We fit out packing halls for medicine makers and need a rail-guided vehicle that carries one loaded pallet along a fenced aisle and hands it over sideways to the stations on either side. Forklifts do this today; they bring in dirt and tie up drivers. Our customers run two shifts with no pause for charging, in aisles up to 40 m long, dry and between 10 and 30 °C.

The stations have their own driven conveyors. Pallets cross with their 1200 mm side lying across the aisle. If the controls fail at full speed and load, the vehicle must still be stopped at the track's end and stay on its track. A person left lying inside the fence must be noticed. A worn wheel must be changeable on the track, and spares must come from ordinary trade suppliers.

The maker is a sheet-metal and machine shop. Its mill takes work up to 1300 mm long, and it cannot mill a finished welded frame.

| Item | Target or limit |
|---|---|
| Volume | 60 a year, each with a short track |
| Payload | 1000 kg moving, 1500 kg standing |
| Pallet | 1200 x 1000 mm; load up to 1080 mm along the aisle, 1.2 m high with pallet |
| Stations | 730 mm above the floor, 1600 mm apart across the aisle, pallet placed within 30 mm |
| Travel speed | 2 m/s |
| Handover speed | at least 0.2 m/s |
| Vehicle length, mass | at most 2400 mm, 800 kg |
| Short track | fits in 7.5 m, gives at least 2.5 m of run |
| Floor | up to 10 mm out of level |
| Supply | 400 V three-phase, 4 kW |
| Safety functions | PL d, EN ISO 13849-1 |
| Works cost | at most €25,000 with the short track |

The designer's answer:

**What the loads come to**

At the mass limit the loaded vehicle weighs 1800 kg. I accelerate at 0.5 m/s², gentle enough for loose cartons. With 2% rolling resistance that takes 1800 x 0.5 + 0.02 x 1800 x 9.81 = 1250 N. Standing with 1500 kg on a 650 kg vehicle, each wheel carries 2150 x 9.81 / 4 = 5.3 kN. The hardest case is a runaway into the track's end: 1800 kg at 2 m/s hold 3.6 kJ.

**Where the tall things go**

The travel motor stands on its axle and reaches 805 mm above the floor, higher than the 730 mm handover level, so it cannot lie under the load. One large cabinet at one end would take motor and electrics together, but it puts the pallet off centre and loads the wheels unevenly. I use two cabinets, each 450 mm deep, with the load between them and a pair of wheels under each. Drive and braking resistor sit in one, electronics in the other.

The bay is 1150 mm wide. A 1080 mm load has 35 mm on each side, enough for a station that is 30 mm out. Over the buffers the vehicle is 2136 mm long.

**Moving the pallet sideways**

A roller deck needs a row of driven rollers and a drive between them all. Two chains under the pallet's outer runners need one shaft and one gearmotor, and the cost limit settles it. The strands are 850 mm apart, duplex 12B-2, with their rollers running on ribbed polyethylene strips.

At a friction of 0.15, 1000 kg needs 1.5 kN, or 76 N m on the 51.8 mm pitch radius. A 0.75 kW motor on a 29:1 gearbox gives 5.04 x 29 x 0.92 = 134 N m. At 49 rpm and 324 mm a turn the pallet moves at 0.26 m/s. This gearmotor lies flat below the deck. Jack screws move the end sprockets on one side out by 20 mm, more than one 19.05 mm pitch, so a stretched chain can lose links.

**Travel on one driven axle**

Two wheel motors would need two inverters kept in step. One 3 kW motor on a 7.5:1 hollow-shaft gearbox drives both wheels of one axle, which is cheaper. It gives 19.9 x 7.5 x 0.94 = 140 N m against the 125 N m needed on 200 mm wheels, and 192 rpm gives 2.0 m/s.

The 45 mm C45 shaft is 1296 mm long, so it fits the mill; it ends inside the wheel hubs. The gearbox sits 140 mm from one bearing. There its weight and torque reaction, 1.9 kN together at rated torque, bend the shaft by 231 N m; at mid-span it would be 516 N m. With 353 N m from the wheel at 1800 kg, and everything adding up, the keyed section sees about 77 MPa in bending. That leaves out the keyway's notch effect; the fatigue strength there has still to be worked out.

The wheels are cast iron with moulded TPU tyres. Flanges would rub the rails, so four guide rollers run on the inner faces of the rail heads with 0.5 mm of play.

**A frame that is never milled**

The chassis is welded from 120 x 80 x 5 tube. Its wheel plates and roller pads are drilled in one jig after welding, and dowels place the axle bearings. The idler wheels sit on stub pins with shims for alignment. Each pin is bolted 2 mm off centre, so turning it brings all four wheels down on the rails.

With 1500 kg on the deck, each side beam carries 3.68 kN x 350 mm at a deck post, about 22 MPa. The 4 mm beam plates of the conveyor see about 28 MPa at mid-span, with their ledges ignored.

**Power and the rail**

Batteries need charging pauses, and a trailing cable is awkward over 40 m. A five-pole conductor line with a double collector suits both shifts and aisle.

The line hangs on the rail's web, under the head. That, more than strength, sets the rail's 120 mm height: 5.3 kN midway between feet 500 mm apart bends it at only about 5 MPa. An aluminium extrusion gives head, web and foot in one piece, and 60 short tracks use 744 m a year. Each foot is levelled 5 mm down or 8 mm up. The conductor line is fixed at one point and slides elsewhere, so warming does not bow it.

**Stopping at the end**

The 20 N m motor brake gives 1500 N at the rails. It stops 1650 kg from 2 m/s in about 2.4 m, so the safety controller lowers the permitted speed towards each end, checking the encoder against a barcode reader. A steel bar along the left rail marks the permitted run; losing sight of it stops the vehicle. A switch passes the bar's end while the buffers are still 200 mm from the dampers. From the 0.4 m/s allowed there, the brake needs 130 mm.

Behind this stand two dampers at each end. Rubber pads squeezed by 40 mm would push with 2 x 1.8 kJ / 0.04 m = 90 kN each. Hydraulic dampers with 250 mm stroke take 2.5 kJ each at no more than 12 kN.

At 24 kN the pallet pushes on its guide with 24 x 1000 / 1650 = 14.5 kN. Three joists share this between the chain beams, and gussets carry it into their feet. With a tall load it acts 1.18 m above the rails: 17 kN m, against the 13 kN m by which the loaded vehicle's weight holds it down. The trailing wheels would lift, so hooks reach under the rail heads with 3 mm of play.

A 1.2 m load can tip above about 8 m/s², and the dampers at full force give 14.5 m/s², so a runaway may shed cartons. The load's top is at 730 + 1200 = 1930 mm, so a mesh screen 1440 mm wide and 2200 mm high stands across the aisle behind each pair of dampers. With 1000 kg in 13 cartons, one weighs about 75 kg and brings 150 J at 2 m/s. Hit at 1.8 m, the two 60 x 60 x 3 posts stop it within about 70 mm, but stay bent. The mesh lies on their track side, so a carton presses it against them. The screens are bolted down once the vehicle has run in.

**People in the aisle**

A scanner under each cabinet looks along the track from 155 mm above the floor, tilted 0.5° upward. Over the length of the longest stop this keeps the plane over the rails and below the 200 mm height of a person lying down.

**Making sixty a year**

Sixty vehicles do not pay for press tools. Brackets, plates and covers are laser-cut and bent, frames are sawn tube, and round parts are turned. The fascias are vacuum-formed ABS, whose tool is cheap. Floor holes of 15 mm under heavy washers let the cabinets fit a frame that is 3 mm out. Gearmotors, bearings, chains, dampers and electrical modules are bought from trade ranges.

**Cables, assembly and wheel changes**

Motor and resistor leads run inside the right chassis beam, signals inside the left, through grommets. No cable crosses a moving joint.

The chassis is welded, drilled and painted first. The axle is lowered in with its gearmotor and bearings, the deck is built on a bench and bolted on, and skirts, electrics and hoods follow. Wheels go on last through the skirts' open sides. To change one, the fitter removes a side panel, jacks up that corner and draws the wheel off sideways.

**Check against the brief**

- Payload: 1000 kg moving is met on drive torque. For 1500 kg standing, the beams are calculated; the welds need a proof load, to be tested.
- Pallet and stations: sizes met. Chain top at 730 mm, 35 mm beside the load, and 1438 mm over reader and switch handle against 1600 mm. Placing within 30 mm: the guides leave the pallet 25 mm each way, so the vehicle must stop within 5 mm, to be tested; if it can't, the guides must be set closer on their slots.
- Travel speed: 2.0 m/s by calculation, to be tested on a long aisle. The short track only allows about 1.2 m/s.
- Handover speed: met, 0.26 m/s.
- Length: met, 2136 mm. Mass: about 650 kg, to be weighed.
- Short track: met, 6960 mm over the screens' feet with 2784 mm of run.
- Floor: met, 13 mm of levelling.
- Supply: 1250 N at 2 m/s take 2.5 / (0.94 x 0.85) = 3.1 kW, with 0.24 kW for controls about 3.4 kW against 4 kW; met while travel and handover do not run together. The controller must keep them apart and cap the travel motor's peak torque, which isn't in the model yet.
- Two shifts and 40 m aisles: the conductor line allows them; endurance to be tested.
- 10 to 30 °C: not shown until the heat in both cabinets is calculated for 30 °C outside.
- Wheel change on the track: provided for, time to be tested.
- Trade spares: met for the bought parts; missed for the wheels, guide rollers, sprockets, wear strips and the chain's return shoes, which are made to drawing. Before release all five must be replaced by catalogue items that carry the same loads, and the parts they fit on adapted. Their bores, widths and heights have still to be matched to shafts, pins and chain beams; the model doesn't have these items yet.
- Runaway: the dampers can take 5 kJ against 3.6 kJ, plus 0.5 kJ if the motor still pushes with 2.1 kN; the end stops, hooks and screens are to be tested.
- Person detection and PL d: suitable devices are chosen, but PL d isn't shown. The level of each function, with its single motor brake, must be calculated to EN ISO 13849-1; then the functions are to be tested.
- Shop limits: met. The longest milled part, the axle, is 1296 mm against 1300 mm, and the welded frame is only drilled.
- Volume: the processes above suit 60 a year; the shop hours need a count.
- Works cost: not costed; before release it must be, against the €25,000. The single driven axle, two-strand deck and laser-cut sheet serve it.

Stopping has two more weak spots. A runaway may still shed cartons. Before release the mesh screen must be proved with a full carton at 2 m/s, and it adds to the works cost. Also, the brake on an empty vehicle asks a friction of 1500 / 3190 = 0.47 of the driven wheels, which may slide. At a friction of only 0.2 it would still slow by 0.2 x 3190 / 650 = 0.98 m/s², against 1500 / 1650 = 0.91 m/s² with a full load; the empty stop must be measured before release.

design.py (build123d, millimetres) builds the pieces and their assembly, and ends with product, the parts list, where each made piece names the folder of its shop programs. Its other words: bodies: what moves as one, the first standing still; joins: how the copies of a body hold; joints: a tree, each at 0 in the pose drawn; holds_by: the pair that keeps a setting, or hand, or load; loose: taken away before the rest moves; stops: copies that meet at the end of a range; couples: gears, screws, belts and cables; cables: drawn only; order: each copy with the way it comes from, and how far; show: about six seconds of the product at work; stands: false if it is held, hung or bolted down; mounted: what a wall, door or bench holds; carries: the load of its use; yearly: how many are made in a year; spec: the ratings, loads, sizes and flows of such a product; drives: what moves each axis; tools: tool points with their payload; unit: two parts of one bought reducer or screw. Part 1 of 5:

FILE: design.py
"""Rail-guided pallet vehicle: two cabinets on a welded chassis, a two-strand chain conveyor between them, and 6.2 m of its track.

x runs across the track, y along it, z up from the floor. The near cabinet (-y) holds the electrics, the far one the travel drive.
"""
from functools import cache
from math import acos, atan2, cos, degrees, hypot, pi, radians, sin, tan

from build123d import *


# ---------------------------------------------------------------- sizes
CLEAR = {4: 4.5, 5: 5.5, 6: 6.6, 8: 9, 10: 11, 12: 13.5, 16: 17.5, 20: 22}  # clearance holes, ISO 273 medium
LOOSE_M5 = 6.6  # where a welded or formed piece is screwed on
SINK_M5, SUNK_M5 = 11.6, 0.2  # countersink for ISO 10642, and how far the head lies under the face
FLOAT_M8, FLOAT_M12 = 15, 20  # under heavy washers: they take up the 3 to 4 by which the welded chassis may be out
CLINCH_HOLE = {4: 5.4, 5: 6.4, 6: 8.7}  # for self-clinching nuts
EDGE_BREAK = 0.3  # x 45 deg, ground on the cut edges that a hand meets where the sheet is too large to tumble; too fine to draw
SIDES = (-1, 1)

# Track
RAIL_X, RAIL_TOP, RAIL_W, RAIL_H = 625, 150, 100, 120
RAIL_HEAD, RAIL_WEB, RAIL_FOOT, RAIL_FILLET = 25, 14, 10, 4
RAIL_L, TRACK_Y = 3100, -350  # one end length of rail, and where the two meet
RAIL_BASE, WEB_X = RAIL_TOP - RAIL_H, RAIL_X - RAIL_WEB / 2
FOOT_PITCH, FOOT_COUNT = 500, 13  # one stands under the joint
SOLE_L, SOLE_W, SOLE_T, ANCHOR_X, ANCHOR_HOLE = 260, 70, 12, 110, 18  # the holes take anchors that are 3 off their place
ANCHOR_TOP = 53  # a foot is levelled 5 down or 8 up; the stud then stays 7 under the collector
CLIP_X, CLIP_L, CLIP_H, CLIP_TOE, CLIP_HEEL, CLIP_RELIEF = 68, 40, 19, 36, 86, 1.5
CLIP_SHIFT = 4  # each way, to set the gauge within 1
FISH_L, FISH_H, FISH_T, FISH_Z, FISH_BOLT_Y = 300, 40, 12, 66, (50, 120)
WEB_SCREW_Y, WEB_SCREW_Z = range(250, 3000, 500), 80  # for the line's hangers or the limit flag
POLE_Z, POLE_W, POLE_DEEP = (68, 78, 88, 98, 108), 6, 10  # conductor line: L1, L2, L3, N, PE
LINE_L, LINE_DEEP, LINE_H, LINE_Z = 6000, 14, 50, POLE_Z[2]
# The line is fixed at one point and slides in its hangers, so 20 K of warming moves its ends 3 and can't bow it
LINE_OFF, LINE_LIP, LINE_WALL, LINE_PLAY, LINE_HANGER_L = 4, 4, 3, 0.3, 30
FIXED_AT, FIXED_SIZE = (190, 54), (24, 18)
LINE_CAP_L, LINE_CAP_LEAD = 30, 1  # how far the end cap reaches over the line, and its lead-in

# Cabinets; their own y runs inward from the end face
WIDTH, CAB_D, BAY = 1400, 450, 1150
END_Y = BAY / 2 + CAB_D
SKIRT_Z, SEAM_Z, TOP_Z, SKIN = 165, 360, 915, 2
LEAN_Z, LEAN_R, LEAN, BROW_R = 600, 650, 26, 20  # the end face curves back from LEAN_Z and rounds into the top
BROW_FLAT = (TOP_Z - BROW_R * (1 - sin(radians(LEAN))) - LEAN_Z - LEAN_R * sin(radians(LEAN))) / cos(radians(LEAN))
BROW_Y = LEAN_R * (1 - cos(radians(LEAN))) + BROW_FLAT * sin(radians(LEAN)) + BROW_R * cos(radians(LEAN))
SILL = 62  # the hood's inward flange
HATCH, HATCH_RIM = ((485, 495), (520, TOP_Z)), 4  # service opening behind the fascia
NOTCH_Y, NOTCH_Z = (25, 112), 212
TAB_W, TAB_SCREW_Y, TAB_SCREW_Z = 24, 15, (190, 320)  # the skirt's tabs, which its side panels are screwed to
BUFFER_X, BUFFER_Z, BUFFER_D, BUFFER_OUT = 610, 250, 80, 43
FASCIA_T, FASCIA_LIP, LIP_DRAFT = 3.5, 116, 3
FASCIA_FOOT, FASCIA_HEAD, EAR_X, GRIP = (510, 422), (585, 905), 400, (378, 460)
WING_STATIONS = ((0, 0, 1), (396, 0.14, 1), (404, 0.14, 3), (426, 0.14, 13), (436, 0.14, 15), (552, -0.155, 15), (562, -0.155, 13),
                 (578, -0.155, 3), (584, -0.155, 1), (640, 0, 1))  # x at the top, its slant, how far the brow stands out
FASCIA_SCREWS = [(s * x, z) for s in SIDES for x, z in ((160, 480), (470, 450), (512, 580))]
LIP_SCREWS, LIP_SCREW_Z = [(s * 330, 106) for s in SIDES], TOP_Z + FASCIA_T + 1.35  # through the fascia's top lip
FASCIA_OFF, FASCIA_UP = 3, 2  # it stands off the hood, on its seal and a washer under each screw
SEAL_W, SEAL_BACK, SEAL_PRESS, SEAL_WASHER_T = 10, 96, 0.9, 4
PANEL_Y, PANEL_Z, PANEL_TILT = 46, 802, 18
PANEL_TOP, PANEL_FOOT, PANEL_H, PANEL_R, PANEL_BEVEL, PANEL_RIM, PANEL_COVE = 298, 258, 184, 18, 50, 4, 2.5
PANEL_STUDS = [(s * x, y) for s in SIDES for x, y in ((255, 65), (228, -65))]
BUTTON_HOLE, BUTTON_PITCH, BUTTON_ROWS = 22.5, 76, (55, -22)
BUTTONS = [(BUTTON_PITCH * (k - 1.5), BUTTON_ROWS[0]) for k in range(4)] + [(s * BUTTON_PITCH / 2, BUTTON_ROWS[1]) for s in SIDES]
LIGHT_AT, LIGHT_H, LIGHT_D = (-600, 400), 295, 55
ANTENNA_AT, ANTENNA_H = ((-592, 315), (-592, 262)), 210
SOUNDER_AT = (570, 190)
READER_AT, READER_SIZE, READER_SCREW = (275, 715), (145, 150, 8), (60, 63)
SWITCH_AT, SWITCH_SIZE, SWITCH_PITCH = (275, 820), (70, 66, 64), 48  # main switch in the near cabinet's right cheek, above the stations' guides
EYE_X, EYE_Z, REFLECTOR_Z = (-655, -430, 430, 655), 872, 850
VENT_X, VENT_Z = range(-270, 271, 20), 610
POST, POST_WALL, POST_R, POST_X, POST_TOP, POST_FOOT_T, POST_BOLT = 40, 5, 7.5, 500, 830, 6, 45  # cabinet frame
POST_Y, POST_SCREW_Z = CAB_D - SKIN - POST / 2, (440, 790)
BOSS_D, BOSS_THREAD, PLUG_PRESS = 25, 20, 0.08
TRAY_BOLTS = [(s * 450, 35) for s in SIDES]  # through sill and floor, reached by the service opening
FOOT_BOLTS = [(s * POST_X + k * POST_BOLT, POST_Y - 8) for s in SIDES for k in SIDES]
DROP_Y, DUCT_D, GLAND_AT = 290, 50, (500, 290)  # cable ways through the cabinet floors
RISE_AT = (170, 330)  # the signal leads come up into the far cabinet beside the gearmotor
FAN_AT, FAN_SIZE, FAN_PITCH = (250, 150), 120, 105
RESISTOR_AT, RESISTOR_PITCH = (-400, 150), 280
MOTOR_HATCH = ((225, 105), (520, 345))
FLOOR_EARTH, WALL_EARTH, FRAME_EARTH = (330, 235), (600, 450), (460, 285)  # earth points, all on the right

# Chassis
TUBE_W, TUBE_H, TUBE_WALL, TUBE_R = 80, 120, 5, 10
WHEEL_D, WHEEL_W, CORE_D, AXLE_Y = 200, 70, 185, 800
AXLE_Z = RAIL_TOP + WHEEL_D / 2
FRAME_LOW, FRAME_TOP = AXLE_Z - TUBE_H / 2, AXLE_Z + TUBE_H / 2
BEAM_X, CROSS_L, CROSS_GAP = 400, 1370, 276  # the skirts clear the cross members by 5 a side
INNER_Y, OUTER_Y = AXLE_Y - (CROSS_GAP + TUBE_W) / 2, AXLE_Y + (CROSS_GAP + TUBE_W) / 2
BEAM_L, BEAM_PORT_D = 2 * INNER_Y - TUBE_W, 40
PLATE_T, PLATE_H, WHEEL_GAP = 15, 140, 10
AXLE_SLOT, UNDER_SLOT = 64, 53  # the steel under the slot passes on a damper's 12 kN at 115 MPa
PLATE_X = RAIL_X - WHEEL_W / 2 - WHEEL_GAP - PLATE_T  # inboard face of the wheel plates
# Wheel plates and roller pads are drilled in one jig after welding. That and two dowels in each bearing lay the drive axle square to the guide rollers within 0.2 mrad
DOWEL_D, DOWEL_L, DOWEL_Y = 6, 30, 61
CARRIER_PITCH, PIN_WAY_D, SHIM, SHIM_T = 105, 70, 35, 2  # a leaf of 0.05 more or less under two of a carrier's bolts sets toe or camber by 0.5 mrad
HOOK_Y, HOOK_W, HOOK_T, HOOK_Z, HOOK_REACH, HOOK_BOLT_Z = 104, 44, 6, 116, 32, (-45, -5)
PAD, PAD_T, PAD_Y = 60, 20, 974
HANGER_T, HANGER_W, HANGER_ARM, HANGER_PITCH, HANGER_BOLT = 5, 56, 60, 30, 40
HANGER_DROP, HANGER_SCREW_Z, HANGER_X, BARCODE_X = 125, 95, 480, 420
LIMIT_X, LIMIT_GAP = 560, 4  # the sensor's two nuts set its gap, by 6 each way
BRUSH_Y, BRUSH_PITCH = 1000, 70
# The scan plane passes 9 under the skirt. Its tilt is set within 0.3 deg and clamped: at the end of the longest stop it is then 164 to 193 high,
# over the rails and under the 200 of a person who lies on the floor
SCANNER_W, SCANNER_OFF, SCAN_Z, SCAN_TILT, TILT_SHIFT = 80, 8, 155, 0.5, 1
SCANNER_SCREWS = ((-12, 28), (-12, 65))  # in each of its sides, from the middle of the scan plane
CRADLE_T, CRADLE_D, CRADLE_LOW, CRADLE_TOP, CRADLE_PITCH, CRADLE_SCREW_Z, CRADLE_SHIFT = 3, 54, 165, 290, 44, 265, 6

# Ends of the track, measured from its joint
STOP_Y, STOP_T, STOP_W, STOP_L, STOP_H, STOP_RIB_X = 2950, 15, 160, 140, 140, 62
STOP_BOLT = ((-30, 50), (30, 50), (-30, 115), (30, 115))
# 1650 kg at 2 m/s are 3.3 kJ; two dampers take 5 kJ, with 12 kN each at most
DAMPER_D, DAMPER_L, DAMPER_STROKE, DAMPER_OUT, DAMPER_HEAD, DAMPER_PITCH = 60, 330, 250, 290, 20, 70
DAMPER_Z = BUFFER_Z - RAIL_TOP - STOP_T
REACH = STOP_Y - DAMPER_OUT - END_Y - BUFFER_OUT  # of the car, until its buffers touch the dampers
# The brake alone gives 0.9 m/s2 after 0.1 s: it needs 2420 from 2 m/s, and 130 from the 0.4 m/s that are allowed at the limit
LIMIT_RUN = 200
FLAG_L, FLAG_H, FLAG_T, FLAG_OFF = 2 * (REACH - LIMIT_RUN + INNER_Y), 30, 5, 20  # it stands off the web, to pass the fishplate
FLAG_X = WEB_X - FLAG_OFF - FLAG_T
TAPE_Z, TAPE_W = 108, 25
# A hit on the dampers at full speed may shed cartons: a screen behind them, higher than the load's top at 1930, catches these
SCREEN_Y, SCREEN_X, SCREEN_TOP, SCREEN_POST, SCREEN_WALL, SCREEN_R = 3350, 690, 2200, 60, 3, 6
SCREEN_FOOT_W, SCREEN_FOOT_T, SCREEN_FOOT_Z, SCREEN_BAR_T = 140, 15, RAIL_BASE - SOLE_T, 5
MESH_PITCH, MESH_CELLS, MESH_WIRE, MESH_LOW = (50, 100), (28, 21), 5, 70

# Travel drive
AXLE_D, AXLE_KEY, AXLE_PLAY, SHAFT_LEAD = 45, (14, 9, 5.5, 3.8), 0.04, 0.4  # key DIN 6885: width, height, depth in the shaft, in the hub
AXLE_L = 1296  # it ends inside the wheel hubs, to lie on the mill
WHEEL_KEY_L, WHEEL_KEY_X, GEAR_KEY_L = 50, 618, 100
GEAR_X = -405  # beside the left bearing, so that its weight and torque arm hardly bend the shaft
CORE_HOLES, CORE_HOLE_D, CORE_HOLE_PCD = 6, 24, 126
WHEEL_CAP_D, WHEEL_CAP_T, WHEEL_CAP_PCD = 88, 8, 68
UCF209 = dict(bore=45, side=137, pitch=105, hole=16, flange=16, dome=38, total=52, ring=58)
UCF207 = dict(bore=35, side=117, pitch=92, hole=14, flange=15, dome=34, total=44, ring=47)
B6208, B6205, B6204 = (40, 80, 18, 52), (25, 52, 15, 33.6), (20, 47, 14, 28.6)  # bore, outside, width, inner ring's outside
SEAT_PRESS = 0.02  # outer rings turn with their hubs: seats N7, ground, each with a shoulder
PIN_FLANGE_D, PIN_FLANGE_T, PIN_END, PIN_THREAD, TOMMY_D = 60, 25, 24, 35, 12.5
ROLLER_D, ROLLER_W, ROLLER_CORE, ROLLER_Z, ROLLER_BEARING_Z, THROW = 100, 26, 85, 122, 6, 2
ROLLER_PLAY = 0.5  # to each rail, for the gauge's tolerance
ROLLER_X = RAIL_X - RAIL_W / 2 - ROLLER_PLAY - ROLLER_D / 2
TRAVEL_GEAR = dict(bore=AXLE_D, key=AXLE_KEY, wide=140, half=80, top=135, motor=200, stator=290, brake=75, encoder=55)
ARM_T, ARM_L, ARM_PCD, GEAR_BOSS, GEAR_BOSS_D, SLEEVE_OUT, BUSH_D, BUSH_L = 8, 105, 100, 5, 125, 15, 40, 30
ARM_EYE = BUSH_D - 0.05  # the bush is pressed in
LUG_T, LUG_H = 15, 70

# Chain conveyor: chain ISO 606 12B-2 with straight plates
DECK_Z, STRAND_Y, END_X = 730, 425, 630
PITCH, CHAIN_ROLLER, CHAIN_H, CHAIN_W, ROW_PITCH, TOOTH_W, TEETH, LINKS = 19.05, 12.07, 16, 42, 19.46, 10.8, 17, 176
PITCH_R, TIP_R, SEAT_R, HUB_D, HUB_W = PITCH / 2 / sin(pi / TEETH), 56, 6.15, 80, 34
END_Z, SNUB_X, SNUB_Z = DECK_Z - CHAIN_H / 2 - PITCH_R, 2 * PITCH_R, 600
STRAND_GAP, SIDE_T, SIDE_L, SIDE_LOW, SIDE_TOP, SIDE_NOSE = 50, 4, 1360, 550, 718, 45
LEDGE, LEDGE_L, SHOE, SHOE_L, SHOE_BOLT, FLANGE_R = 46, 1120, 81, 80, 64, 4  # top and bottom flanges, and their corners
# In a hit on the dampers at full speed the load pushes on one guide with 14.5 kN: the joists share that between the beams, and the gussets take it to the ties
GUSSET_T, GUSSET_X, GUSSET_H, GUSSET_TIP, GUSSET_RELIEF = 5, 25, 140, 12, 8
JOIST, JOIST_WALL, JOIST_R, JOIST_X, JOIST_PLATE, JOIST_PITCH = 40, 3, 6, (-300, 0, 300), (100, 52, 6), 70
PIN_PLATE, PIN_PLATE_T = 60, 5  # on the outside of each beam's left nose
TAKE_UP = (-5, 20)  # back to close the chain, out by more than a pitch so that two links can come off
JACK, JACK_X, JACK_SCREW_L, JACK_BOSS_D, JACK_BOSS_L = 20, 585, 70, 35, 18
BEARER_H, BEARER_WALL, BEARER_R, BEARER_L, BEARER_BOLT_X = 30, 5, 7.5, 1130, (-515, 515)
STRIP_T, RIB_H, RIB_W, STRIP_SCREW_X = 12, 5, 10.7, (-500, -250, 0, 250, 500)  # the chain's plates hang 3 over the strip's floor
STRIP_SINK_D, STRIP_SINK = 8, 5
STRIP_SHIFT = 3  # each way: the middle screw fixes the strip, and warming moves it along slots at the others
STRIP_SLOTS = [(x, 0) for x in STRIP_SCREW_X if x]
STRIP_Z = DECK_Z - (CHAIN_H + CHAIN_ROLLER) / 2 - RIB_H - STRIP_T
RETURN_X, RETURN_D = 300, 36
TIE_W, TIE_T, LEG, LEG_Y, CAP_T = 80, 12, 80, 450, 15
TIE_Z = SIDE_LOW - TIE_T
SIDE_IN, SIDE_OUT = STRAND_Y - STRAND_GAP / 2 - SIDE_T, STRAND_Y + STRAND_GAP / 2 + SIDE_T
DRIVE_PLATE_T, DRIVE_PLATE_BOLT = 12, (22, 592)
GUARD_W, GUARD_SCREWS = 340, [(s * x, 572) for s in SIDES for x in (50, 150)]
SHAFT_D, SHAFT_KEY, SHAFT_L, SPROCKET_KEY_L = 35, (10, 8, 5, 3.3), 2 * (STRAND_Y + HUB_W / 2 - 1), 28
TRANSFER_GEAR = dict(bore=SHAFT_D, key=SHAFT_KEY, wide=110, half=68, top=110, motor=156, stator=215, brake=65, encoder=0)
TRANSFER_Y = -(SIDE_IN - DRIVE_PLATE_T - UCF207["total"] - TRANSFER_GEAR["wide"] / 2 - SLEEVE_OUT)
GUIDE_Y, GUIDE_T, GUIDE_TOP, GUIDE_L, GUIDE_FLARE = 525, 5, 772, 1180, (15, 100)  # a station hands over within 30 of the deck's middle
GUIDE_STUD_X, GUIDE_STUD_Y, GUIDE_SHIFT = range(-525, 526, 210), 488, 10
GUIDE_Z = SIDE_TOP - SIDE_T - GUIDE_T  # its foot hangs under the ledge, which leaves 12 under the pallet
COVER_X, COVER_T, COVER_TOP, COVER_CHAMFER, COVER_RETURN = 480, 1.5, 700, 35, 34
COVER_PLAY = 0.5  # to each chain beam, so that the coated cover slides in between them
COVER_Y = SIDE_IN - COVER_PLAY
COVER_SCREW_X, COVER_SCREW_Y, COVER_TAB, LID_X, LID_Y, LID_T, LID_SCREW_X = 418, (-300, 0, 300), (460, 585), 442, 345, 3, 428

# Electrics on the mounting plate
BOARD_X, BOARD_LOW, BOARD_TOP, BOARD_Y = 540, 385, 840, POST_Y - POST / 2 - SKIN - END_Y
TOP_ROW, DUCT_Z, LOW_ROW, INVERTER_Z = 735, 605, 515, 745
DIN_X, DIN_L, DIN_SCREW_X = -145, 680, (-320, 0, 320)
DUCT_L, DUCT_H, DUCT_DEEP, DUCT_PITCH, DUCT_SCREW_X = 950, 50, 70, 25, (-437, -12, 437)
MODULES = {  # x, row, width, height, depth
    "Wireless client": (-450, TOP_ROW, 35, 114, 100), "IO module": (-375, TOP_ROW, 70, 100, 78), "Controller": (-275, TOP_ROW, 110, 100, 78),
    "Safety controller": (-150, TOP_ROW, 135, 100, 115), "Safety relay": (-50, TOP_ROW, 45, 100, 115), "Power supply": (25, TOP_ROW, 70, 124, 120),
    "Control breaker": (100, TOP_ROW, 36, 86, 76), "Drive breaker": (150, TOP_ROW, 54, 86, 76), "Terminal strip": (-350, LOW_ROW, 260, 60, 76),
    "Panel socket": (-175, LOW_ROW, 56, 80, 76), "Brake rectifier": (-125, LOW_ROW, 23, 80, 86), "Brake breaker": (-25, LOW_ROW, 36, 86, 76),
    "Transfer breaker": (25, LOW_ROW, 54, 86, 76), "Contactor": (100, LOW_ROW, 45, 80, 92)}
EARTH_AT = (190, 665)
SECOND = 50  # to the second rectifier and contactor
INVERTERS = {"Transfer inverter": (275, 105, 145, 160), "Travel inverter": (405, 140, 180, 160)}  # x, width, height, depth

# Load
PALLET, PALLET_DECK, PALLET_BASE, PALLET_CORNER, PALLET_MIDDLE, PALLET_WALL = (1200, 1000, 160), 32, 28, 170, 130, 8  # ISO 6780
CARTON, TOP_CARTON, TOP_CARTON_AT, CARTON_WALL = (660, 420, 253), (600, 400, 260), (-55, -50), 4
STRAP_X, STRAP_W = 205, 12


# ---------------------------------------------------------------- sketches that many pieces use
def level(z):
    return Plane.XY.offset(z)


def across(y):
    """The plane at y, with x and z as its axes; it faces -y."""
    return Plane.XZ.offset(-y)


def along(x):
    """The plane at x, with y and z as its axes; it faces +x."""
    return Plane.YZ.offset(x)


def square(a, b=None):
    """The corners of an a x b pattern about the origin."""
    return [(i * a / 2, k * (b or a) / 2) for i in SIDES for k in SIDES]


def mirrored(point):
    return [(s * point[0], point[1]) for s in SIDES]


def polar(r, angle):
    return r * cos(radians(angle)), r * sin(radians(angle))


def circles(plane, d, *points):
    with BuildSketch(plane) as sketch:
        with Locations(*(points or [(0, 0)])):
            Circle(d / 2)
    return sketch.sketch


def slots(plane, length, d, turn, *points):
    with BuildSketch(plane) as sketch:
        with Locations(*points):
            SlotOverall(length, d, rotation=turn)
    return sketch.sketch


def oblongs(plane, w, h, r=0, *points):
    with BuildSketch(plane) as sketch:
        with Locations(*(points or [(0, 0)])):
            RectangleRounded(w, h, r) if r else Rectangle(w, h)
    return sketch.sketch


def between(plane, low, high, r=0):
    return oblongs(plane, abs(high[0] - low[0]), abs(high[1] - low[1]), r, ((low[0] + high[0]) / 2, (low[1] + high[1]) / 2))


def hexagon(plane, flats):
    with BuildSketch(plane) as sketch:
        RegularPolygon(flats / 2, 6, major_radius=False)
    return sketch.sketch


def outline(plane, *corners):
    """A closed outline; a third number rounds that corner."""
    if sum(a[0] * b[1] - a[1] * b[0] for a, b in zip(corners, corners[1:] + corners[:1])) < 0:
        corners = corners[::-1]
    with BuildSketch(plane) as sketch:
        Polygon(*[c[:2] for c in corners], align=None)
        for x, y, r in [c for c in corners if len(c) > 2]:
            fillet(sketch.vertices().sort_by_distance((x, y, 0))[0], r)
    return sketch.sketch


def both_sides(*half):
    """The corners of an outline that is symmetric about its upright axis."""
    return (*half, *[(-c[0], *c[1:]) for c in half[::-1]])


def turned(*corners):
    """Half the section of a round piece about z, as (diameter, z)."""
    return outline(Plane.XZ, *[(c[0] / 2, *c[1:]) for c in corners])


def folded(plane, t, first, *bends):
    """The section of folded sheet. It starts at the origin along +x, t thick below that line; each bend is (angle to the left, inside radius, next flat)."""
    at, way, faces = Vector(0, 0), Vector(1, 0), []
    with BuildSketch(plane) as sketch:
        with BuildLine():
            for angle, r, flat in [(0, 0, first), *bends]:
                left = Vector(-way.Y, way.X)
                if not faces:
                    Line(at, at - left * t)
                if angle:
                    centre = at + left * (r if angle > 0 else -r - t)
                    for face in (at, at - left * t):
                        ThreePointArc(*[centre + (face - centre).rotate(Axis.Z, angle * f) for f in (0, 0.5, 1)])
                    at, way = centre + (at - centre).rotate(Axis.Z, angle), way.rotate(Axis.Z, angle)
                faces = [at, at + Vector(way.Y, -way.X) * t]
                if flat:
                    for face in faces:
                        Line(face, face + way * flat)
                at += way * flat
            Line(at, at + Vector(way.Y, -way.X) * t)
        make_face()
    return sketch.sketch


def fold_plane(origin, way, toward):
    """For folded(): the sheet runs along way from a point on its inner face, and its left turns go toward."""
    return Plane(origin, x_dir=way, z_dir=Vector(way).cross(Vector(toward)))


def tube_section(plane, w, h, wall, r):
    with BuildSketch(plane) as sketch:
        RectangleRounded(w, h, r)
        RectangleRounded(w - 2 * wall, h - 2 * wall, r - wall, mode=Mode.SUBTRACT)
    return sketch.sketch


CUT = Mode.SUBTRACT


# ---------------------------------------------------------------- cabinets
def floor_ways(drive_end):
    return [(-BEAM_X, DROP_Y), RISE_AT if drive_end else (BEAM_X, DROP_Y)]


TAB_SCREWS = [(y, z) for y in (TAB_SCREW_Y, CAB_D - TAB_SCREW_Y) for z in TAB_SCREW_Z]


def skirt_tray(drive_end):
    """The grey skirt's front and back, folded down from the cabinet floor. Its sides are open, for the wheels."""
    r, floor = SKIN, SEAM_Z - SKIN
    half, drop, tab = WIDTH / 2 - 2 * SKIN - r, floor - r - SKIRT_Z, floor - 3 * r - SKIRT_Z
    with BuildPart() as tray:
        extrude(between(level(floor), (-half, SKIN + r), (half, CAB_D - SKIN - r)), SKIN)
        extrude(between(level(floor), (SKIN + 0.5 - WIDTH / 2, 4 * SKIN), (WIDTH / 2 - SKIN - 0.5, CAB_D - 4 * SKIN)), SKIN)
        for y, way in ((SKIN, -1), (CAB_D - SKIN, 1)):
            extrude(folded(fold_plane((0, y - way * r, floor), (0, way, 0), (0, 0, -1)), SKIN, 0, (90, r, drop)), half, both=True)
            for s in SIDES:
                extrude(folded(fold_plane((s * half, y, SKIRT_Z + tab / 2), (s, 0, 0), (0, -way, 0)), SKIN, 0, (90, r, TAB_W - SKIN - r)), tab / 2, both=True)
        extrude(circles(along(0), CLINCH_HOLE[5], *TAB_SCREWS), WIDTH, both=True, mode=CUT)
        extrude(circles(across(SKIN), BUFFER_D + 8, *[(s * BUFFER_X, BUFFER_Z) for s in SIDES]), SKIN, mode=CUT)
        for s in SIDES:  # over the side beams
            extrude(between(across(CAB_D), (s * BEAM_X - TUBE_W / 2 - 8, SKIRT_Z - 10), (s * BEAM_X + TUBE_W / 2 + 8, FRAME_TOP + 8), 5), SKIN, mode=CUT)
        extrude(circles(level(floor), FLOAT_M8, *TRAY_BOLTS, *FOOT_BOLTS), SKIN, mode=CUT)
        extrude(circles(level(floor), DUCT_D, *floor_ways(drive_end)), SKIN, mode=CUT)
        extrude(circles(level(floor), 5, mirrored(FLOOR_EARTH)[not drive_end]), SKIN, mode=CUT)  # flush stud M5
        if drive_end:
            extrude(between(level(floor), *MOTOR_HATCH, 20), SKIN, mode=CUT)
            extrude(circles(level(floor), CLINCH_HOLE[5], *[(RESISTOR_AT[0] + s * RESISTOR_PITCH / 2, RESISTOR_AT[1]) for s in SIDES]), SKIN, mode=CUT)
        else:
            extrude(circles(level(floor), 25.5, GLAND_AT), SKIN, mode=CUT)
            extrude(circles(level(floor), FAN_SIZE - 8, FAN_AT), SKIN, mode=CUT)
            extrude(circles(level(floor), CLINCH_HOLE[4], *[(FAN_AT[0] + x, FAN_AT[1] + y) for x, y in square(FAN_PITCH)]), SKIN, mode=CUT)
    return tray.part


def make_control_skirt():
    return skirt_tray(False)


def make_drive_skirt():
    return skirt_tray(True)


def make_skirt_panel():
    """A side of the skirt. With it off and the corner jacked up, the wheel behind it is drawn off."""
    with BuildPart() as panel:
        extrude(between(along(0), (0, SKIRT_Z), (CAB_D, SEAM_Z - 0.5)), SKIN / 2, both=True)
        extrude(between(along(0), (NOTCH_Y[0], SKIRT_Z - 10), (NOTCH_Y[1], NOTCH_Z), 5), SKIN, both=True, mode=CUT)
        extrude(circles(along(0), LOOSE_M5, *TAB_SCREWS), SKIN, both=True, mode=CUT)
    return panel.part


FASCIA_NUTS, LIP_NUTS = [(x, z + FASCIA_UP) for x, z in FASCIA_SCREWS], [(x, y - FASCIA_OFF) for x, y in LIP_SCREWS]


def hood_wrap(top_holes):
    """Sill, curved end face and top of a yellow hood, in one sheet."""
    start = fold_plane((0, SILL, SEAM_Z + SKIN), (0, -1, 0), (0, 0, 1))
    section = folded(start, SKIN, SILL - 2 * SKIN, (90, SKIN, LEAN_Z - SEAM_Z - 2 * SKIN), (LEAN, LEAN_R - SKIN, BROW_FLAT), (90 - LEAN, BROW_R - SKIN, CAB_D - BROW_Y))
    under_brow = Plane((0, *brow_points(0)[3]), z_dir=(0, sin(radians(LEAN)), cos(radians(LEAN)))).offset(-HATCH_RIM)
    with BuildPart() as hatch:
        extrude(outline(across(BROW_Y), *both_sides((*HATCH[0], 20), HATCH[1])), BROW_Y + 1)
        split(bisect_by=under_brow, keep=Keep.BOTTOM)
    with BuildPart() as wrap:
        extrude(section, WIDTH / 2 - SKIN, both=True)
        add(hatch.part, mode=CUT)
        extrude(circles(across(SKIN), CLINCH_HOLE[5], *FASCIA_NUTS), SKIN, mode=CUT)
        extrude(circles(level(TOP_Z - SKIN), CLINCH_HOLE[5], *LIP_NUTS), SKIN, mode=CUT)
        extrude(circles(level(SEAM_Z), FLOAT_M8, *TRAY_BOLTS), SKIN, mode=CUT)
        for d, point in top_holes:
            extrude(circles(level(TOP_Z - SKIN), d, point), SKIN, mode=CUT)
    return wrap.part


def make_control_hood():
    return hood_wrap([(BUTTON_HOLE, LIGHT_AT), *[(10.5, point) for point in ANTENNA_AT]])


def make_drive_hood():
    return hood_wrap([(BUTTON_HOLE, SOUNDER_AT)])


def brow_points(out, last=90):
    """The end face moved outward by out, as (y, z): start, middle and end of the large curve, then of the brow up to the angle last."""
    curve = [(LEAN_R - (LEAN_R + out) * cos(radians(a)), LEAN_Z + (LEAN_R + out) * sin(radians(a))) for a in (0, LEAN / 2, LEAN)]
    brow = [(BROW_Y - (BROW_R + out) * cos(radians(a)), TOP_Z - BROW_R + (BROW_R + out) * sin(radians(a))) for a in (LEAN, (LEAN + last) / 2, last)]
    return curve + brow


READER_HOLES = [(READER_AT[0] + y, READER_AT[1] + z) for y, z in square(2 * READER_SCREW[0], 2 * READER_SCREW[1])]
SWITCH_HOLES = [(SWITCH_AT[0] + y, SWITCH_AT[1] + z) for y, z in square(SWITCH_PITCH)]


def hood_profile(plane):
    p = brow_points(0)
    with BuildSketch(plane) as sketch:
        with BuildLine():
            Polyline(p[5], (CAB_D, TOP_Z), (CAB_D, SEAM_Z), (0, SEAM_Z), p[0])
            ThreePointArc(*p[:3])
            Line(p[2], p[3])
            ThreePointArc(*p[3:])
        make_face()
    return sketch.sketch


def cheek(*holes):
    with BuildPart() as side:
        extrude(hood_profile(along(-SKIN / 2)), SKIN, dir=(1, 0, 0))
        for d, points in holes:
            extrude(circles(along(0), d, *points), SKIN, both=True, mode=CUT)
    return side.part


def make_cheek():
    return cheek()


def make_reader_cheek():
    return cheek((CLINCH_HOLE[4], READER_HOLES), (20, [READER_AT]))


def make_switch_cheek():
    """Carries the main switch."""
    return cheek((CLEAR[4], SWITCH_HOLES), (11, [SWITCH_AT]))


def back_wall(eyes):
    with BuildPart() as wall:
        extrude(between(across(0), (SKIN - WIDTH / 2, SEAM_Z), (WIDTH / 2 - SKIN, TOP_Z - SKIN)), SKIN)
        extrude(circles(across(0), LOOSE_M5, *[(s * POST_X, z) for s in SIDES for z in POST_SCREW_Z]), SKIN, mode=CUT)
        extrude(circles(across(0), 5, mirrored(WALL_EARTH)[eyes]), SKIN, mode=CUT)  # flush stud M5
        extrude(slots(across(0), 120, 6, 90, *[(x, VENT_Z) for x in VENT_X]), SKIN, mode=CUT)
        if eyes:
            extrude(circles(across(0), 18.5, *[(x, EYE_Z) for x in EYE_X]), SKIN, mode=CUT)
    return wall.part


def make_control_wall():
    return back_wall(True)


def make_drive_wall():
    return back_wall(False)


PANEL = Plane((0, PANEL_Y, PANEL_Z), x_dir=(1, 0, 0), z_dir=(0, -cos(radians(PANEL_TILT)), sin(radians(PANEL_TILT))))


def panel_shape(plane, side=0.0, top=0.0):
    """The button plate's outline, grown at its sides and foot, and at its top."""
    return outline(plane, *both_sides((PANEL_FOOT + side, -PANEL_H / 2 - side, PANEL_R + side), (PANEL_TOP + side, PANEL_H / 2 + top, 6 + top)))


def fascia_section(out, x, slant, proud, back, low):
    """A section through the fascia's face, moved outward by out and filled to y = back and z = low."""
    def point(y, z):
        f = max(z - LEAN_Z, 0) / (TOP_Z - LEAN_Z)
        z += 0.3 * proud * f ** 4
        return Vector(x + slant * (TOP_Z - z), y - proud * f ** 1.6, z)

    p = [point(*q) for q in brow_points(out, 90 - LIP_DRAFT)]
    rise = (back - p[5].Y) * tan(radians(LIP_DRAFT))
    lip = Vector(p[5].X - slant * rise, back, p[5].Z + rise)
    foot = [Vector(x + slant * (TOP_Z - low), y, low) for y in (back, -out)]
    with BuildLine() as edge:
        Polyline(p[5], lip, *foot, p[0])
        ThreePointArc(*p[:3])
        Line(p[2], p[3])
        ThreePointArc(*p[3:])
    return Face(Wire(edge.edges()))


@cache
def fascia_body(out, back):
    """All that lies behind the fascia's inner face (out = 0) or outer face, as far as y = back."""
    stations = [(-x, -slant, proud) for x, slant, proud in WING_STATIONS[:0:-1]] + list(WING_STATIONS[1:])
    sunk, bevel, steep = FASCIA_T - out, radians(PANEL_BEVEL), radians(20)
    recess = [panel_shape(PANEL.offset(h), h * tan(bevel) + sunk / cos(bevel), h * tan(steep) + sunk / cos(steep)) for h in (-sunk, 30)]
    with BuildPart() as body:
        loft([fascia_section(out, *station, back, LEAN_Z - 5) for station in stations], ruled=True)
        extrude(between(along(0), (-out, FASCIA_FOOT[1] - 20), (back, LEAN_Z - 5)), stations[-1][0], both=True)
        loft(recess, ruled=True, mode=CUT)
        for height, radius in ((12 - sunk, PANEL_RIM + out), (-sunk, PANEL_COVE + sunk)):  # the rim of the recess, and the edge of its floor
            fillet(body.edges().sort_by_distance(PANEL.from_local_coords((0, PANEL_H / 2 + sunk, height)))[0], radius)
    return body.part


FASCIA_EDGE = both_sides((*GRIP, 8), (EAR_X, FASCIA_FOOT[1], 8), (*FASCIA_FOOT, 4), FASCIA_HEAD, (FASCIA_HEAD[0], TOP_Z + 20))
FASCIA_WINDOW = ((-170, PANEL_Z - 55), (170, PANEL_Z + 76), 12)  # behind the buttons


def make_fascia():
    """Vacuum-formed: two raised wings, and a bevelled recess for the button plate."""
    with BuildPart() as fascia:
        add(fascia_body(FASCIA_T, FASCIA_LIP))
        extrude(outline(across(FASCIA_LIP + 1), *FASCIA_EDGE), FASCIA_LIP + 20, mode=Mode.INTERSECT)
        add(fascia_body(0, FASCIA_LIP + 10), mode=CUT)
        extrude(between(across(FASCIA_LIP), *FASCIA_WINDOW), FASCIA_LIP, mode=CUT)
        extrude(circles(across(0), LOOSE_M5, *FASCIA_SCREWS), FASCIA_T, mode=CUT)
        extrude(circles(level(TOP_Z), LOOSE_M5, *LIP_SCREWS), 2 * FASCIA_T, mode=CUT)
        extrude(circles(PANEL, CLEAR[4], *PANEL_STUDS), -FASCIA_T, mode=CUT)
    return fascia.part


def button_plate(buttons):
    with BuildPart() as plate:
        extrude(panel_shape(Plane.XY, -PANEL_COVE, -PANEL_COVE), SKIN)
        extrude(circles(Plane.XY, BUTTON_HOLE, *buttons), SKIN, mode=CUT)
        extrude(circles(Plane.XY, 4, *PANEL_STUDS), SKIN, mode=CUT)  # flush studs M4
    return plate.part


def make_button_plate():
    return button_plate(BUTTONS)


def make_stop_plate():
    """The far end has the stop button only."""
    return button_plate(BUTTONS[3:4])


def make_cabinet_post():
    with BuildPart() as post:
        extrude(tube_section(Plane.XY, POST, POST, POST_WALL, POST_R), POST_TOP - SEAM_Z - POST_FOOT_T)
        extrude(circles(across(0), 5, *[(0, z - SEAM_Z - POST_FOOT_T) for z in POST_SCREW_Z]), POST, both=True, mode=CUT)
    return post.part


def make_post_foot():
    with BuildPart() as foot:
        extrude(between(Plane.XY, (-POST_BOLT - 16, -POST / 2 - 10), (POST_BOLT + 16, POST / 2), 4), POST_FOOT_T)
        extrude(circles(Plane.XY, FLOAT_M8, *[(s * POST_BOLT, FOOT_BOLTS[0][1] - POST_Y) for s in SIDES]), POST_FOOT_T, mode=CUT)
    return foot.part


def inverter_screws(name):
    x, w, h, _ = INVERTERS[name]
    return [(x + a, INVERTER_Z + b) for a, b in square(w - 14, h - 14)]


DIN_SCREWS = [(DIN_X + x, z) for x in DIN_SCREW_X for z in (TOP_ROW, LOW_ROW)]
DUCT_SCREWS = [(x, DUCT_Z) for x in DUCT_SCREW_X]
INVERTER_SCREWS = [point for name in INVERTERS for point in inverter_screws(name)]
POST_SCREWS = [(s * POST_X, z) for s in SIDES for z in POST_SCREW_Z]


def make_mounting_plate():
    """Carries the electrics."""
    start = fold_plane((0, -15, BOARD_LOW + SKIN), (0, 1, 0), (0, 0, 1))
    with BuildPart() as plate:
        extrude(folded(start, SKIN, 15 - SKIN, (90, SKIN, BOARD_TOP - BOARD_LOW - 4 * SKIN)), BOARD_X, both=True)
        extrude(circles(across(SKIN), LOOSE_M5, *POST_SCREWS), SKIN, mode=CUT)
        extrude(circles(across(SKIN), 5, EARTH_AT), SKIN, mode=CUT)  # flush stud M5
        extrude(circles(across(SKIN), CLINCH_HOLE[4], *DIN_SCREWS, *DUCT_SCREWS, *INVERTER_SCREWS), SKIN, mode=CUT)
    return plate.part


# ---------------------------------------------------------------- track
def rail_section(plane):
    w, web = RAIL_W / 2, RAIL_WEB / 2
    return outline(plane, *both_sides((w, 0, 2), (w, RAIL_FOOT, 2), (web, RAIL_FOOT, RAIL_FILLET), (web, RAIL_H - RAIL_HEAD, RAIL_FILLET), (w, RAIL_H - RAIL_HEAD, 2), (w, RAIL_H, 3)))


FLAG_SCREW_Y = [s * y for s in SIDES for y in WEB_SCREW_Y if y < FLAG_L / 2]
FISH_BOLTS = [(s * y, 0) for s in SIDES for y in FISH_BOLT_Y]


def make_rail():
    """An end length: it runs from the joint at y = 0 to its end stop."""
    with BuildPart() as rail:
        extrude(rail_section(across(RAIL_L)), RAIL_L)
        extrude(circles(level(RAIL_H), 12, *[(x, STOP_Y + y) for x, y in STOP_BOLT]), -RAIL_HEAD, mode=CUT)  # end stop
        web_holes = [(y, WEB_SCREW_Z - RAIL_BASE) for y in WEB_SCREW_Y] + [(FIXED_AT[0], FIXED_AT[1] - RAIL_BASE)]
        extrude(circles(along(-RAIL_WEB / 2), 5, *web_holes), RAIL_WEB, mode=CUT)  # conductor line or flag
        extrude(circles(along(-RAIL_WEB / 2), 10, *[(y, FISH_Z - RAIL_BASE) for y in FISH_BOLT_Y]), RAIL_WEB, mode=CUT)  # fishplate
    return rail.part


def make_fishplate():
    """Joins two lengths by their webs, clear of conductor line and tape."""
    with BuildPart() as plate:
        extrude(oblongs(along(0), FISH_L, FISH_H, 5), FISH_T)
        extrude(circles(along(0), CLEAR[10], *FISH_BOLTS), FISH_T, mode=CUT)
    return plate.part


def make_levelling_plate():
    with BuildPart() as plate:
        extrude(oblongs(Plane.XY, SOLE_L, SOLE_W, 6), SOLE_T)
        extrude(circles(Plane.XY, ANCHOR_HOLE, *mirrored((ANCHOR_X, 0))), SOLE_T, mode=CUT)
        extrude(circles(Plane.XY, 10, *mirrored((CLIP_X, 0))), SOLE_T, mode=CUT)
    return plate.part


def clip_section(plane):
    """A bridge: the heel stands on the levelling plate, the toe on the rail's foot, and the bolt pulls at the origin between them."""
    toe, step, heel = CLIP_TOE - CLIP_X, RAIL_W / 2 + 0.5 - CLIP_X, CLIP_HEEL - CLIP_X
    return outline(plane, (step, CLIP_RELIEF, 1), (heel - 8, CLIP_RELIEF), (heel - 7, 0), (heel, 0, 1), (heel, CLIP_H, 3), (toe, CLIP_H, 3), (toe, RAIL_FOOT, 1), (step, RAIL_FOOT, 1))


def make_rail_clip():
    with BuildPart() as clip:
        extrude(clip_section(across(0)), CLIP_L / 2, both=True)
        extrude(slots(Plane.XY, CLEAR[10] + 2 * CLIP_SHIFT, CLEAR[10], 0, (0, 0)), CLIP_H, mode=CUT)
    return clip.part


def make_stop_base():
    with BuildPart() as base:
        extrude(between(Plane.XY, (-STOP_W / 2, -12), (STOP_W / 2, STOP_L), 5), STOP_T)
        extrude(circles(Plane.XY, CLEAR[12], *STOP_BOLT), STOP_T, mode=CUT)
    return base.part


def make_stop_face():
    """The damper passes through it and bears on it by its flange."""
    with BuildPart() as face:
        extrude(outline(across(STOP_T), *both_sides((STOP_W / 2, 0), (STOP_W / 2, STOP_H, 10))), STOP_T)
        extrude(circles(across(STOP_T), DAMPER_D + 2, (0, DAMPER_Z)), STOP_T, mode=CUT)
        extrude(circles(across(STOP_T), 10, *[(x, DAMPER_Z + z) for x, z in square(DAMPER_PITCH)]), STOP_T, mode=CUT)
    return face.part


def make_stop_rib():
    length, height = STOP_L - STOP_T - 10, STOP_H - 15
    with BuildPart() as rib:
        extrude(outline(along(0), (12, 0), (length, 0), (length, 15), (15, height), (0, height), (0, 12)), STOP_T / 2, both=True)
    return rib.part


def make_limit_flag():
    """A steel bar under the left rail's head, along all the permitted travel. The car runs only while both limit switches see it."""
    with BuildPart() as flag:
        Box(FLAG_T, FLAG_L, FLAG_H)
        with Locations(along(FLAG_T / 2)), Locations(*[(y, 0) for y in FLAG_SCREW_Y]):
            CounterSinkHole(CLEAR[5] / 2, SINK_M5 / 2, FLAG_T, 90)
    return flag.part


def make_screen_post():
    with BuildPart() as post:
        extrude(tube_section(Plane.XY, SCREEN_POST, SCREEN_POST, SCREEN_WALL, SCREEN_R), SCREEN_TOP - SCREEN_BAR_T - SCREEN_FOOT_Z - SCREEN_FOOT_T)
    return post.part


def make_screen_foot():
    """Stands on two levelling nuts, as the rail's feet do."""
    with BuildPart() as foot:
        extrude(oblongs(Plane.XY, SCREEN_FOOT_W, SOLE_L, 6), SCREEN_FOOT_T)
        extrude(circles(Plane.XY, ANCHOR_HOLE, (0, -ANCHOR_X), (0, ANCHOR_X)), SCREEN_FOOT_T, mode=CUT)
        extrude(circles(Plane.XY, 8), SCREEN_FOOT_T, mode=CUT)  # vent for welding
    return foot.part


def make_screen_bar():
    """Joins the two posts and closes their tops."""
    with BuildPart() as bar:
        extrude(oblongs(Plane.XY, 2 * SCREEN_X + SCREEN_POST, SCREEN_POST, SCREEN_R), SCREEN_BAR_T)
    return bar.part


# ---------------------------------------------------------------- chassis
def hanger_bolts(x):
    return [(s * (x - HANGER_BOLT), k * HANGER_PITCH / 2) for s in SIDES for k in SIDES]


def make_side_beam():
    """Also the cable duct between the cabinets."""
    with BuildPart() as beam:
        extrude(tube_section(across(0), TUBE_W, TUBE_H, TUBE_WALL, TUBE_R), BEAM_L / 2, both=True)
        extrude(circles(along(0), BEAM_PORT_D), -TUBE_W, mode=CUT)
        extrude(circles(Plane.XY, 5, *[(COVER_SCREW_X - BEAM_X, y) for y in COVER_SCREW_Y]), -TUBE_H, mode=CUT)
    return beam.part


def make_inner_cross_member():
    with BuildPart() as member:
        extrude(tube_section(along(0), TUBE_W, TUBE_H, TUBE_WALL, TUBE_R), CROSS_L / 2, both=True)
        extrude(circles(across(0), DUCT_D, *[(s * BEAM_X, 0) for s in SIDES]), TUBE_W, both=True, mode=CUT)
        extrude(circles(Plane.XY, 5, *hanger_bolts(LIMIT_X), *hanger_bolts(HANGER_X)[2:]), -TUBE_H, mode=CUT)
        extrude(circles(across(0), 5, *mirrored((FRAME_EARTH[0], FRAME_EARTH[1] - AXLE_Z))), TUBE_W, mode=CUT)
    return member.part


def make_outer_cross_member():
    """Its -y side faces outward."""
    with BuildPart() as member:
        extrude(tube_section(along(0), TUBE_W, TUBE_H, TUBE_WALL, TUBE_R), CROSS_L / 2, both=True)
        extrude(circles(across(0), CLEAR[12], *[(s * BUFFER_X, BUFFER_Z - AXLE_Z) for s in SIDES]), TUBE_W, mode=CUT)
        extrude(circles(across(0), 5, *mirrored((CRADLE_PITCH / 2, CRADLE_SCREW_Z - AXLE_Z))), -TUBE_W, mode=CUT)
        extrude(circles(Plane.XY, 5, *hanger_bolts(BARCODE_X)[:2]), -TUBE_H, mode=CUT)
        extrude(circles(Plane.XY, 5, *[(s * RAIL_X + k * BRUSH_PITCH / 2, OUTER_Y - BRUSH_Y) for s in SIDES for k in SIDES]), -TUBE_H, mode=CUT)
    return member.part


def make_axle_plate():
    """Takes a UCF209 unit; the slot lets the finished axle in from above."""
    with BuildPart() as plate:
        extrude(between(along(0), (-CROSS_GAP / 2, -AXLE_SLOT / 2 - UNDER_SLOT), (CROSS_GAP / 2, PLATE_H / 2)), PLATE_T)
        extrude(slots(along(0), 2 * PLATE_H, AXLE_SLOT, 90, (0, PLATE_H - AXLE_SLOT / 2)), PLATE_T, mode=CUT)
        extrude(circles(along(0), 14, *square(UCF209["pitch"])), PLATE_T, mode=CUT)
        extrude(circles(along(0), DOWEL_D, *mirrored((DOWEL_Y, 0))), PLATE_T, mode=CUT)
        extrude(circles(along(0), 10, *[(-HOOK_Y, z) for z in HOOK_BOLT_Z]), PLATE_T, mode=CUT)
    return plate.part


def make_idler_plate():
    """The wheel pin passes through it, from the carrier that is bolted to its inboard face."""
    with BuildPart() as plate:
        extrude(oblongs(along(0), CROSS_GAP, PLATE_H), PLATE_T)
        extrude(circles(along(0), PIN_WAY_D, (THROW, 0)), PLATE_T, mode=CUT)
        extrude(circles(along(0), 12, *square(CARRIER_PITCH)), PLATE_T, mode=CUT)
        extrude(circles(along(0), 10, *[(HOOK_Y, z) for z in HOOK_BOLT_Z]), PLATE_T, mode=CUT)
    return plate.part


def make_pin_carrier():
    """Holds a wheel pin. It stands on four packs of shims, by which the wheel is set upright and parallel to its rail."""
    with BuildPart() as carrier:
        extrude(oblongs(Plane.XY, PLATE_H, PLATE_H, 10), -PLATE_T)
        extrude(circles(Plane.XY, CLEAR[20], (THROW, 0)), -PLATE_T, mode=CUT)
        extrude(circles(Plane.XY, CLEAR[12], *square(CARRIER_PITCH)), -PLATE_T, mode=CUT)
    return carrier.part


def make_roller_pad():
    with BuildPart() as pad:
        extrude(oblongs(Plane.XY, PAD, PAD - 16, 4), PAD_T)
        extrude(circles(Plane.XY, 12), PAD_T, mode=CUT)
    return pad.part


def make_torque_lug():
    with BuildPart() as lug:
        reach = CROSS_GAP / 2 - ARM_L
        extrude(outline(along(0), (reach, -LUG_H / 2), (reach, LUG_H / 2), (-24, 22, 12), (-24, -22, 12)), LUG_T)
        extrude(circles(along(0), 12), LUG_T, mode=CUT)
    return lug.part


def make_deck_post():
    with BuildPart() as post:
        extrude(tube_section(Plane.XY, LEG, LEG, TUBE_WALL, TUBE_R), TIE_Z - CAP_T - FRAME_TOP)
        extrude(circles(along(0), 6, (0, 30)), -LEG, mode=CUT)  # vent for welding
    return post.part


def make_post_cap():
    with BuildPart() as cap:
        extrude(between(Plane.XY, (-LEG / 2 - 10, -LEG / 2 - 10), (LEG / 2 + 10, SIDE_OUT + SHOE + 10 - LEG_Y), 6), CAP_T)
        extrude(circles(Plane.XY, FLOAT_M12, (0, SIDE_OUT + SHOE_BOLT - LEG_Y)), CAP_T, mode=CUT)
    return cap.part


def make_tray_boss():
    height = SEAM_Z - SKIN - FRAME_TOP
    with BuildPart() as boss:
        extrude(circles(Plane.XY, BOSS_D), height)
        extrude(circles(level(height), 8), -BOSS_THREAD, mode=CUT)
        extrude(circles(level(height), 6.8), -height, mode=CUT)
    return boss.part


def make_hook():
    """Reaches under the rail's head; it lies against the wheel plate at x = 0, with the axle at z = 0."""
    t, r, top = HOOK_T, 8, HOOK_BOLT_Z[1] + 20
    start = fold_plane((0, 0, top), (0, 0, -1), (1, 0, 0))
    with BuildPart() as hook:
        extrude(folded(start, t, top + AXLE_Z - HOOK_Z - t - r, (90, r, HOOK_REACH - t - r)), HOOK_W / 2, both=True)
        extrude(circles(along(0), CLEAR[10], *[(0, z) for z in HOOK_BOLT_Z]), -t, mode=CUT)
    return hook.part


HANGER_START = fold_plane((-HANGER_ARM, 0, -HANGER_T), (1, 0, 0), (0, 0, -1))

HANGER_HOLES = [(-HANGER_BOLT, s * HANGER_PITCH / 2) for s in SIDES]
HANGER_SCREWS = [(s * HANGER_PITCH / 2, HANGER_SCREW_Z) for s in SIDES]


def hanging_angle(d, *holes):
    """Hangs under a cross member; the holes' heights are from the floor."""
    t = HANGER_T
    with BuildPart() as angle:
        extrude(folded(HANGER_START, t, HANGER_ARM - 2 * t, (90, t, HANGER_DROP - 2 * t)), HANGER_W / 2, both=True)
        extrude(circles(Plane.XY, CLEAR[5], *HANGER_HOLES), -t, mode=CUT)
        extrude(circles(along(0), d, *[(y, z - FRAME_LOW) for y, z in holes]), -t, mode=CUT)
    return angle.part


def make_hanger():
    """Carries the collector or the barcode reader."""
    return hanging_angle(CLEAR[6], *HANGER_SCREWS)


def make_limit_bracket():
    """Holds an M18 sensor toward the limit flag. The guide rollers keep the gap within 1."""
    return hanging_angle(18.5, (0, WEB_SCREW_Z))


SCANNER = Pos(0, SCANNER_OFF + SCANNER_W / 2, SCAN_Z) * Rot(-SCAN_TILT, 0, 0)  # in its bracket


def make_scanner_bracket():
    """Its back lies against the cross member at y = 0. Slots there set the scanner's height, and one in each side its tilt."""
    t, half = CRADLE_T, SCANNER_W / 2
    side = CRADLE_D - 2 * t
    pivot, swing = (tuple((SCANNER * Pos(0, y, z)).position)[1:] for y, z in SCANNER_SCREWS)
    with BuildPart() as bracket:
        extrude(folded(fold_plane((-half, CRADLE_D, CRADLE_LOW), (0, -1, 0), (1, 0, 0)), t, side, (90, t, SCANNER_W - 2 * t), (90, t, side)), CRADLE_TOP - CRADLE_LOW)
        extrude(outline(along(0), (20, CRADLE_TOP), (CRADLE_D, CRADLE_TOP - 60), (CRADLE_D, CRADLE_TOP)), SCANNER_W, both=True, mode=CUT)
        extrude(slots(across(t), CLEAR[5] + 2 * CRADLE_SHIFT, CLEAR[5], 90, *mirrored((CRADLE_PITCH / 2, CRADLE_SCREW_Z))), t, mode=CUT)
        extrude(circles(along(0), CLEAR[5], pivot), SCANNER_W, both=True, mode=CUT)
        extrude(slots(along(0), CLEAR[5] + 2 * TILT_SHIFT, CLEAR[5], 0, swing), SCANNER_W, both=True, mode=CUT)
    return bracket.part


# ---------------------------------------------------------------- wheels and travel drive
def keyed_shaft(d, length, key, seats, tapped):
    """Along x, with its keyways on top; its ends may be tapped M12. seats: middle and length of each keyway."""
    with BuildPart() as shaft:
        extrude(circles(along(0), d - AXLE_PLAY), length / 2, both=True)
        chamfer(shaft.edges().filter_by(GeomType.CIRCLE), SHAFT_LEAD)
        for x, key_l in seats:
            extrude(slots(level(d / 2 - key[2]), key_l, key[0], 0, (x, 0)), key[2], mode=CUT)
        for s in SIDES if tapped else ():
            extrude(circles(along(s * length / 2), 12), -s * 30, mode=CUT)
            extrude(circles(along(s * length / 2), 10.2), -s * 36, mode=CUT)
    return shaft.part


AXLE_SEATS = [(GEAR_X, GEAR_KEY_L), (-WHEEL_KEY_X, WHEEL_KEY_L), (WHEEL_KEY_X, WHEEL_KEY_L)]
SHAFT_SEATS = [(TRANSFER_Y, GEAR_KEY_L), (-STRAND_Y + 1, SPROCKET_KEY_L), (STRAND_Y - 1, SPROCKET_KEY_L)]


def make_travel_shaft():
    return keyed_shaft(AXLE_D, AXLE_L, AXLE_KEY, AXLE_SEATS, tapped=True)


def keyway(bore, key):
    """In a hub about z, toward +x."""
    return between(Plane.XY, (0, -key[0] / 2), (bore / 2 + key[3], key[0] / 2))


def ring_profile(bore, outside, low, high, edge=0.5):
    """A ring with all four edges broken, as (diameter, z)."""
    e = 2 * edge
    return [(bore + e, low), (outside - e, low), (outside, low + edge), (outside, high - edge), (outside - e, high), (bore + e, high), (bore, high - edge), (bore, low + edge)]


def ring(bore, outside, length, edge=0.5):
    with BuildPart() as part:
        revolve(turned(*ring_profile(bore, outside, 0, length, edge)), Axis.Z)
    return part.part


def bearing_seats(bearing, half):
    """The bore of a hub from z = half to -half, with a bearing seat at each end and a shoulder between them."""
    seat, floor, shoulder = bearing[1] - SEAT_PRESS, half - bearing[2], bearing[1] - 6
    side = [(seat + 1, half), (seat, half - 0.5), (seat, floor), (shoulder, floor)]
    return side + [(d, -z) for d, z in side[::-1]]


def shaft_seat(d, half):
    """A plain bore from z = half to -half, with a lead-in at each end."""
    return [(d + 2, half), (d, half - 1), (d, 1 - half), (d + 2, -half)]


CORE_HOLE_AT = [polar(CORE_HOLE_PCD / 2, 30 + k * 360 / CORE_HOLES) for k in range(CORE_HOLES)]
WHEEL_CAP_BOLTS = [polar(WHEEL_CAP_PCD / 2, 60 + 120 * k) for k in range(3)]
CORE_RIM = [(CORE_D, -WHEEL_W / 2), (CORE_D, WHEEL_W / 2)]
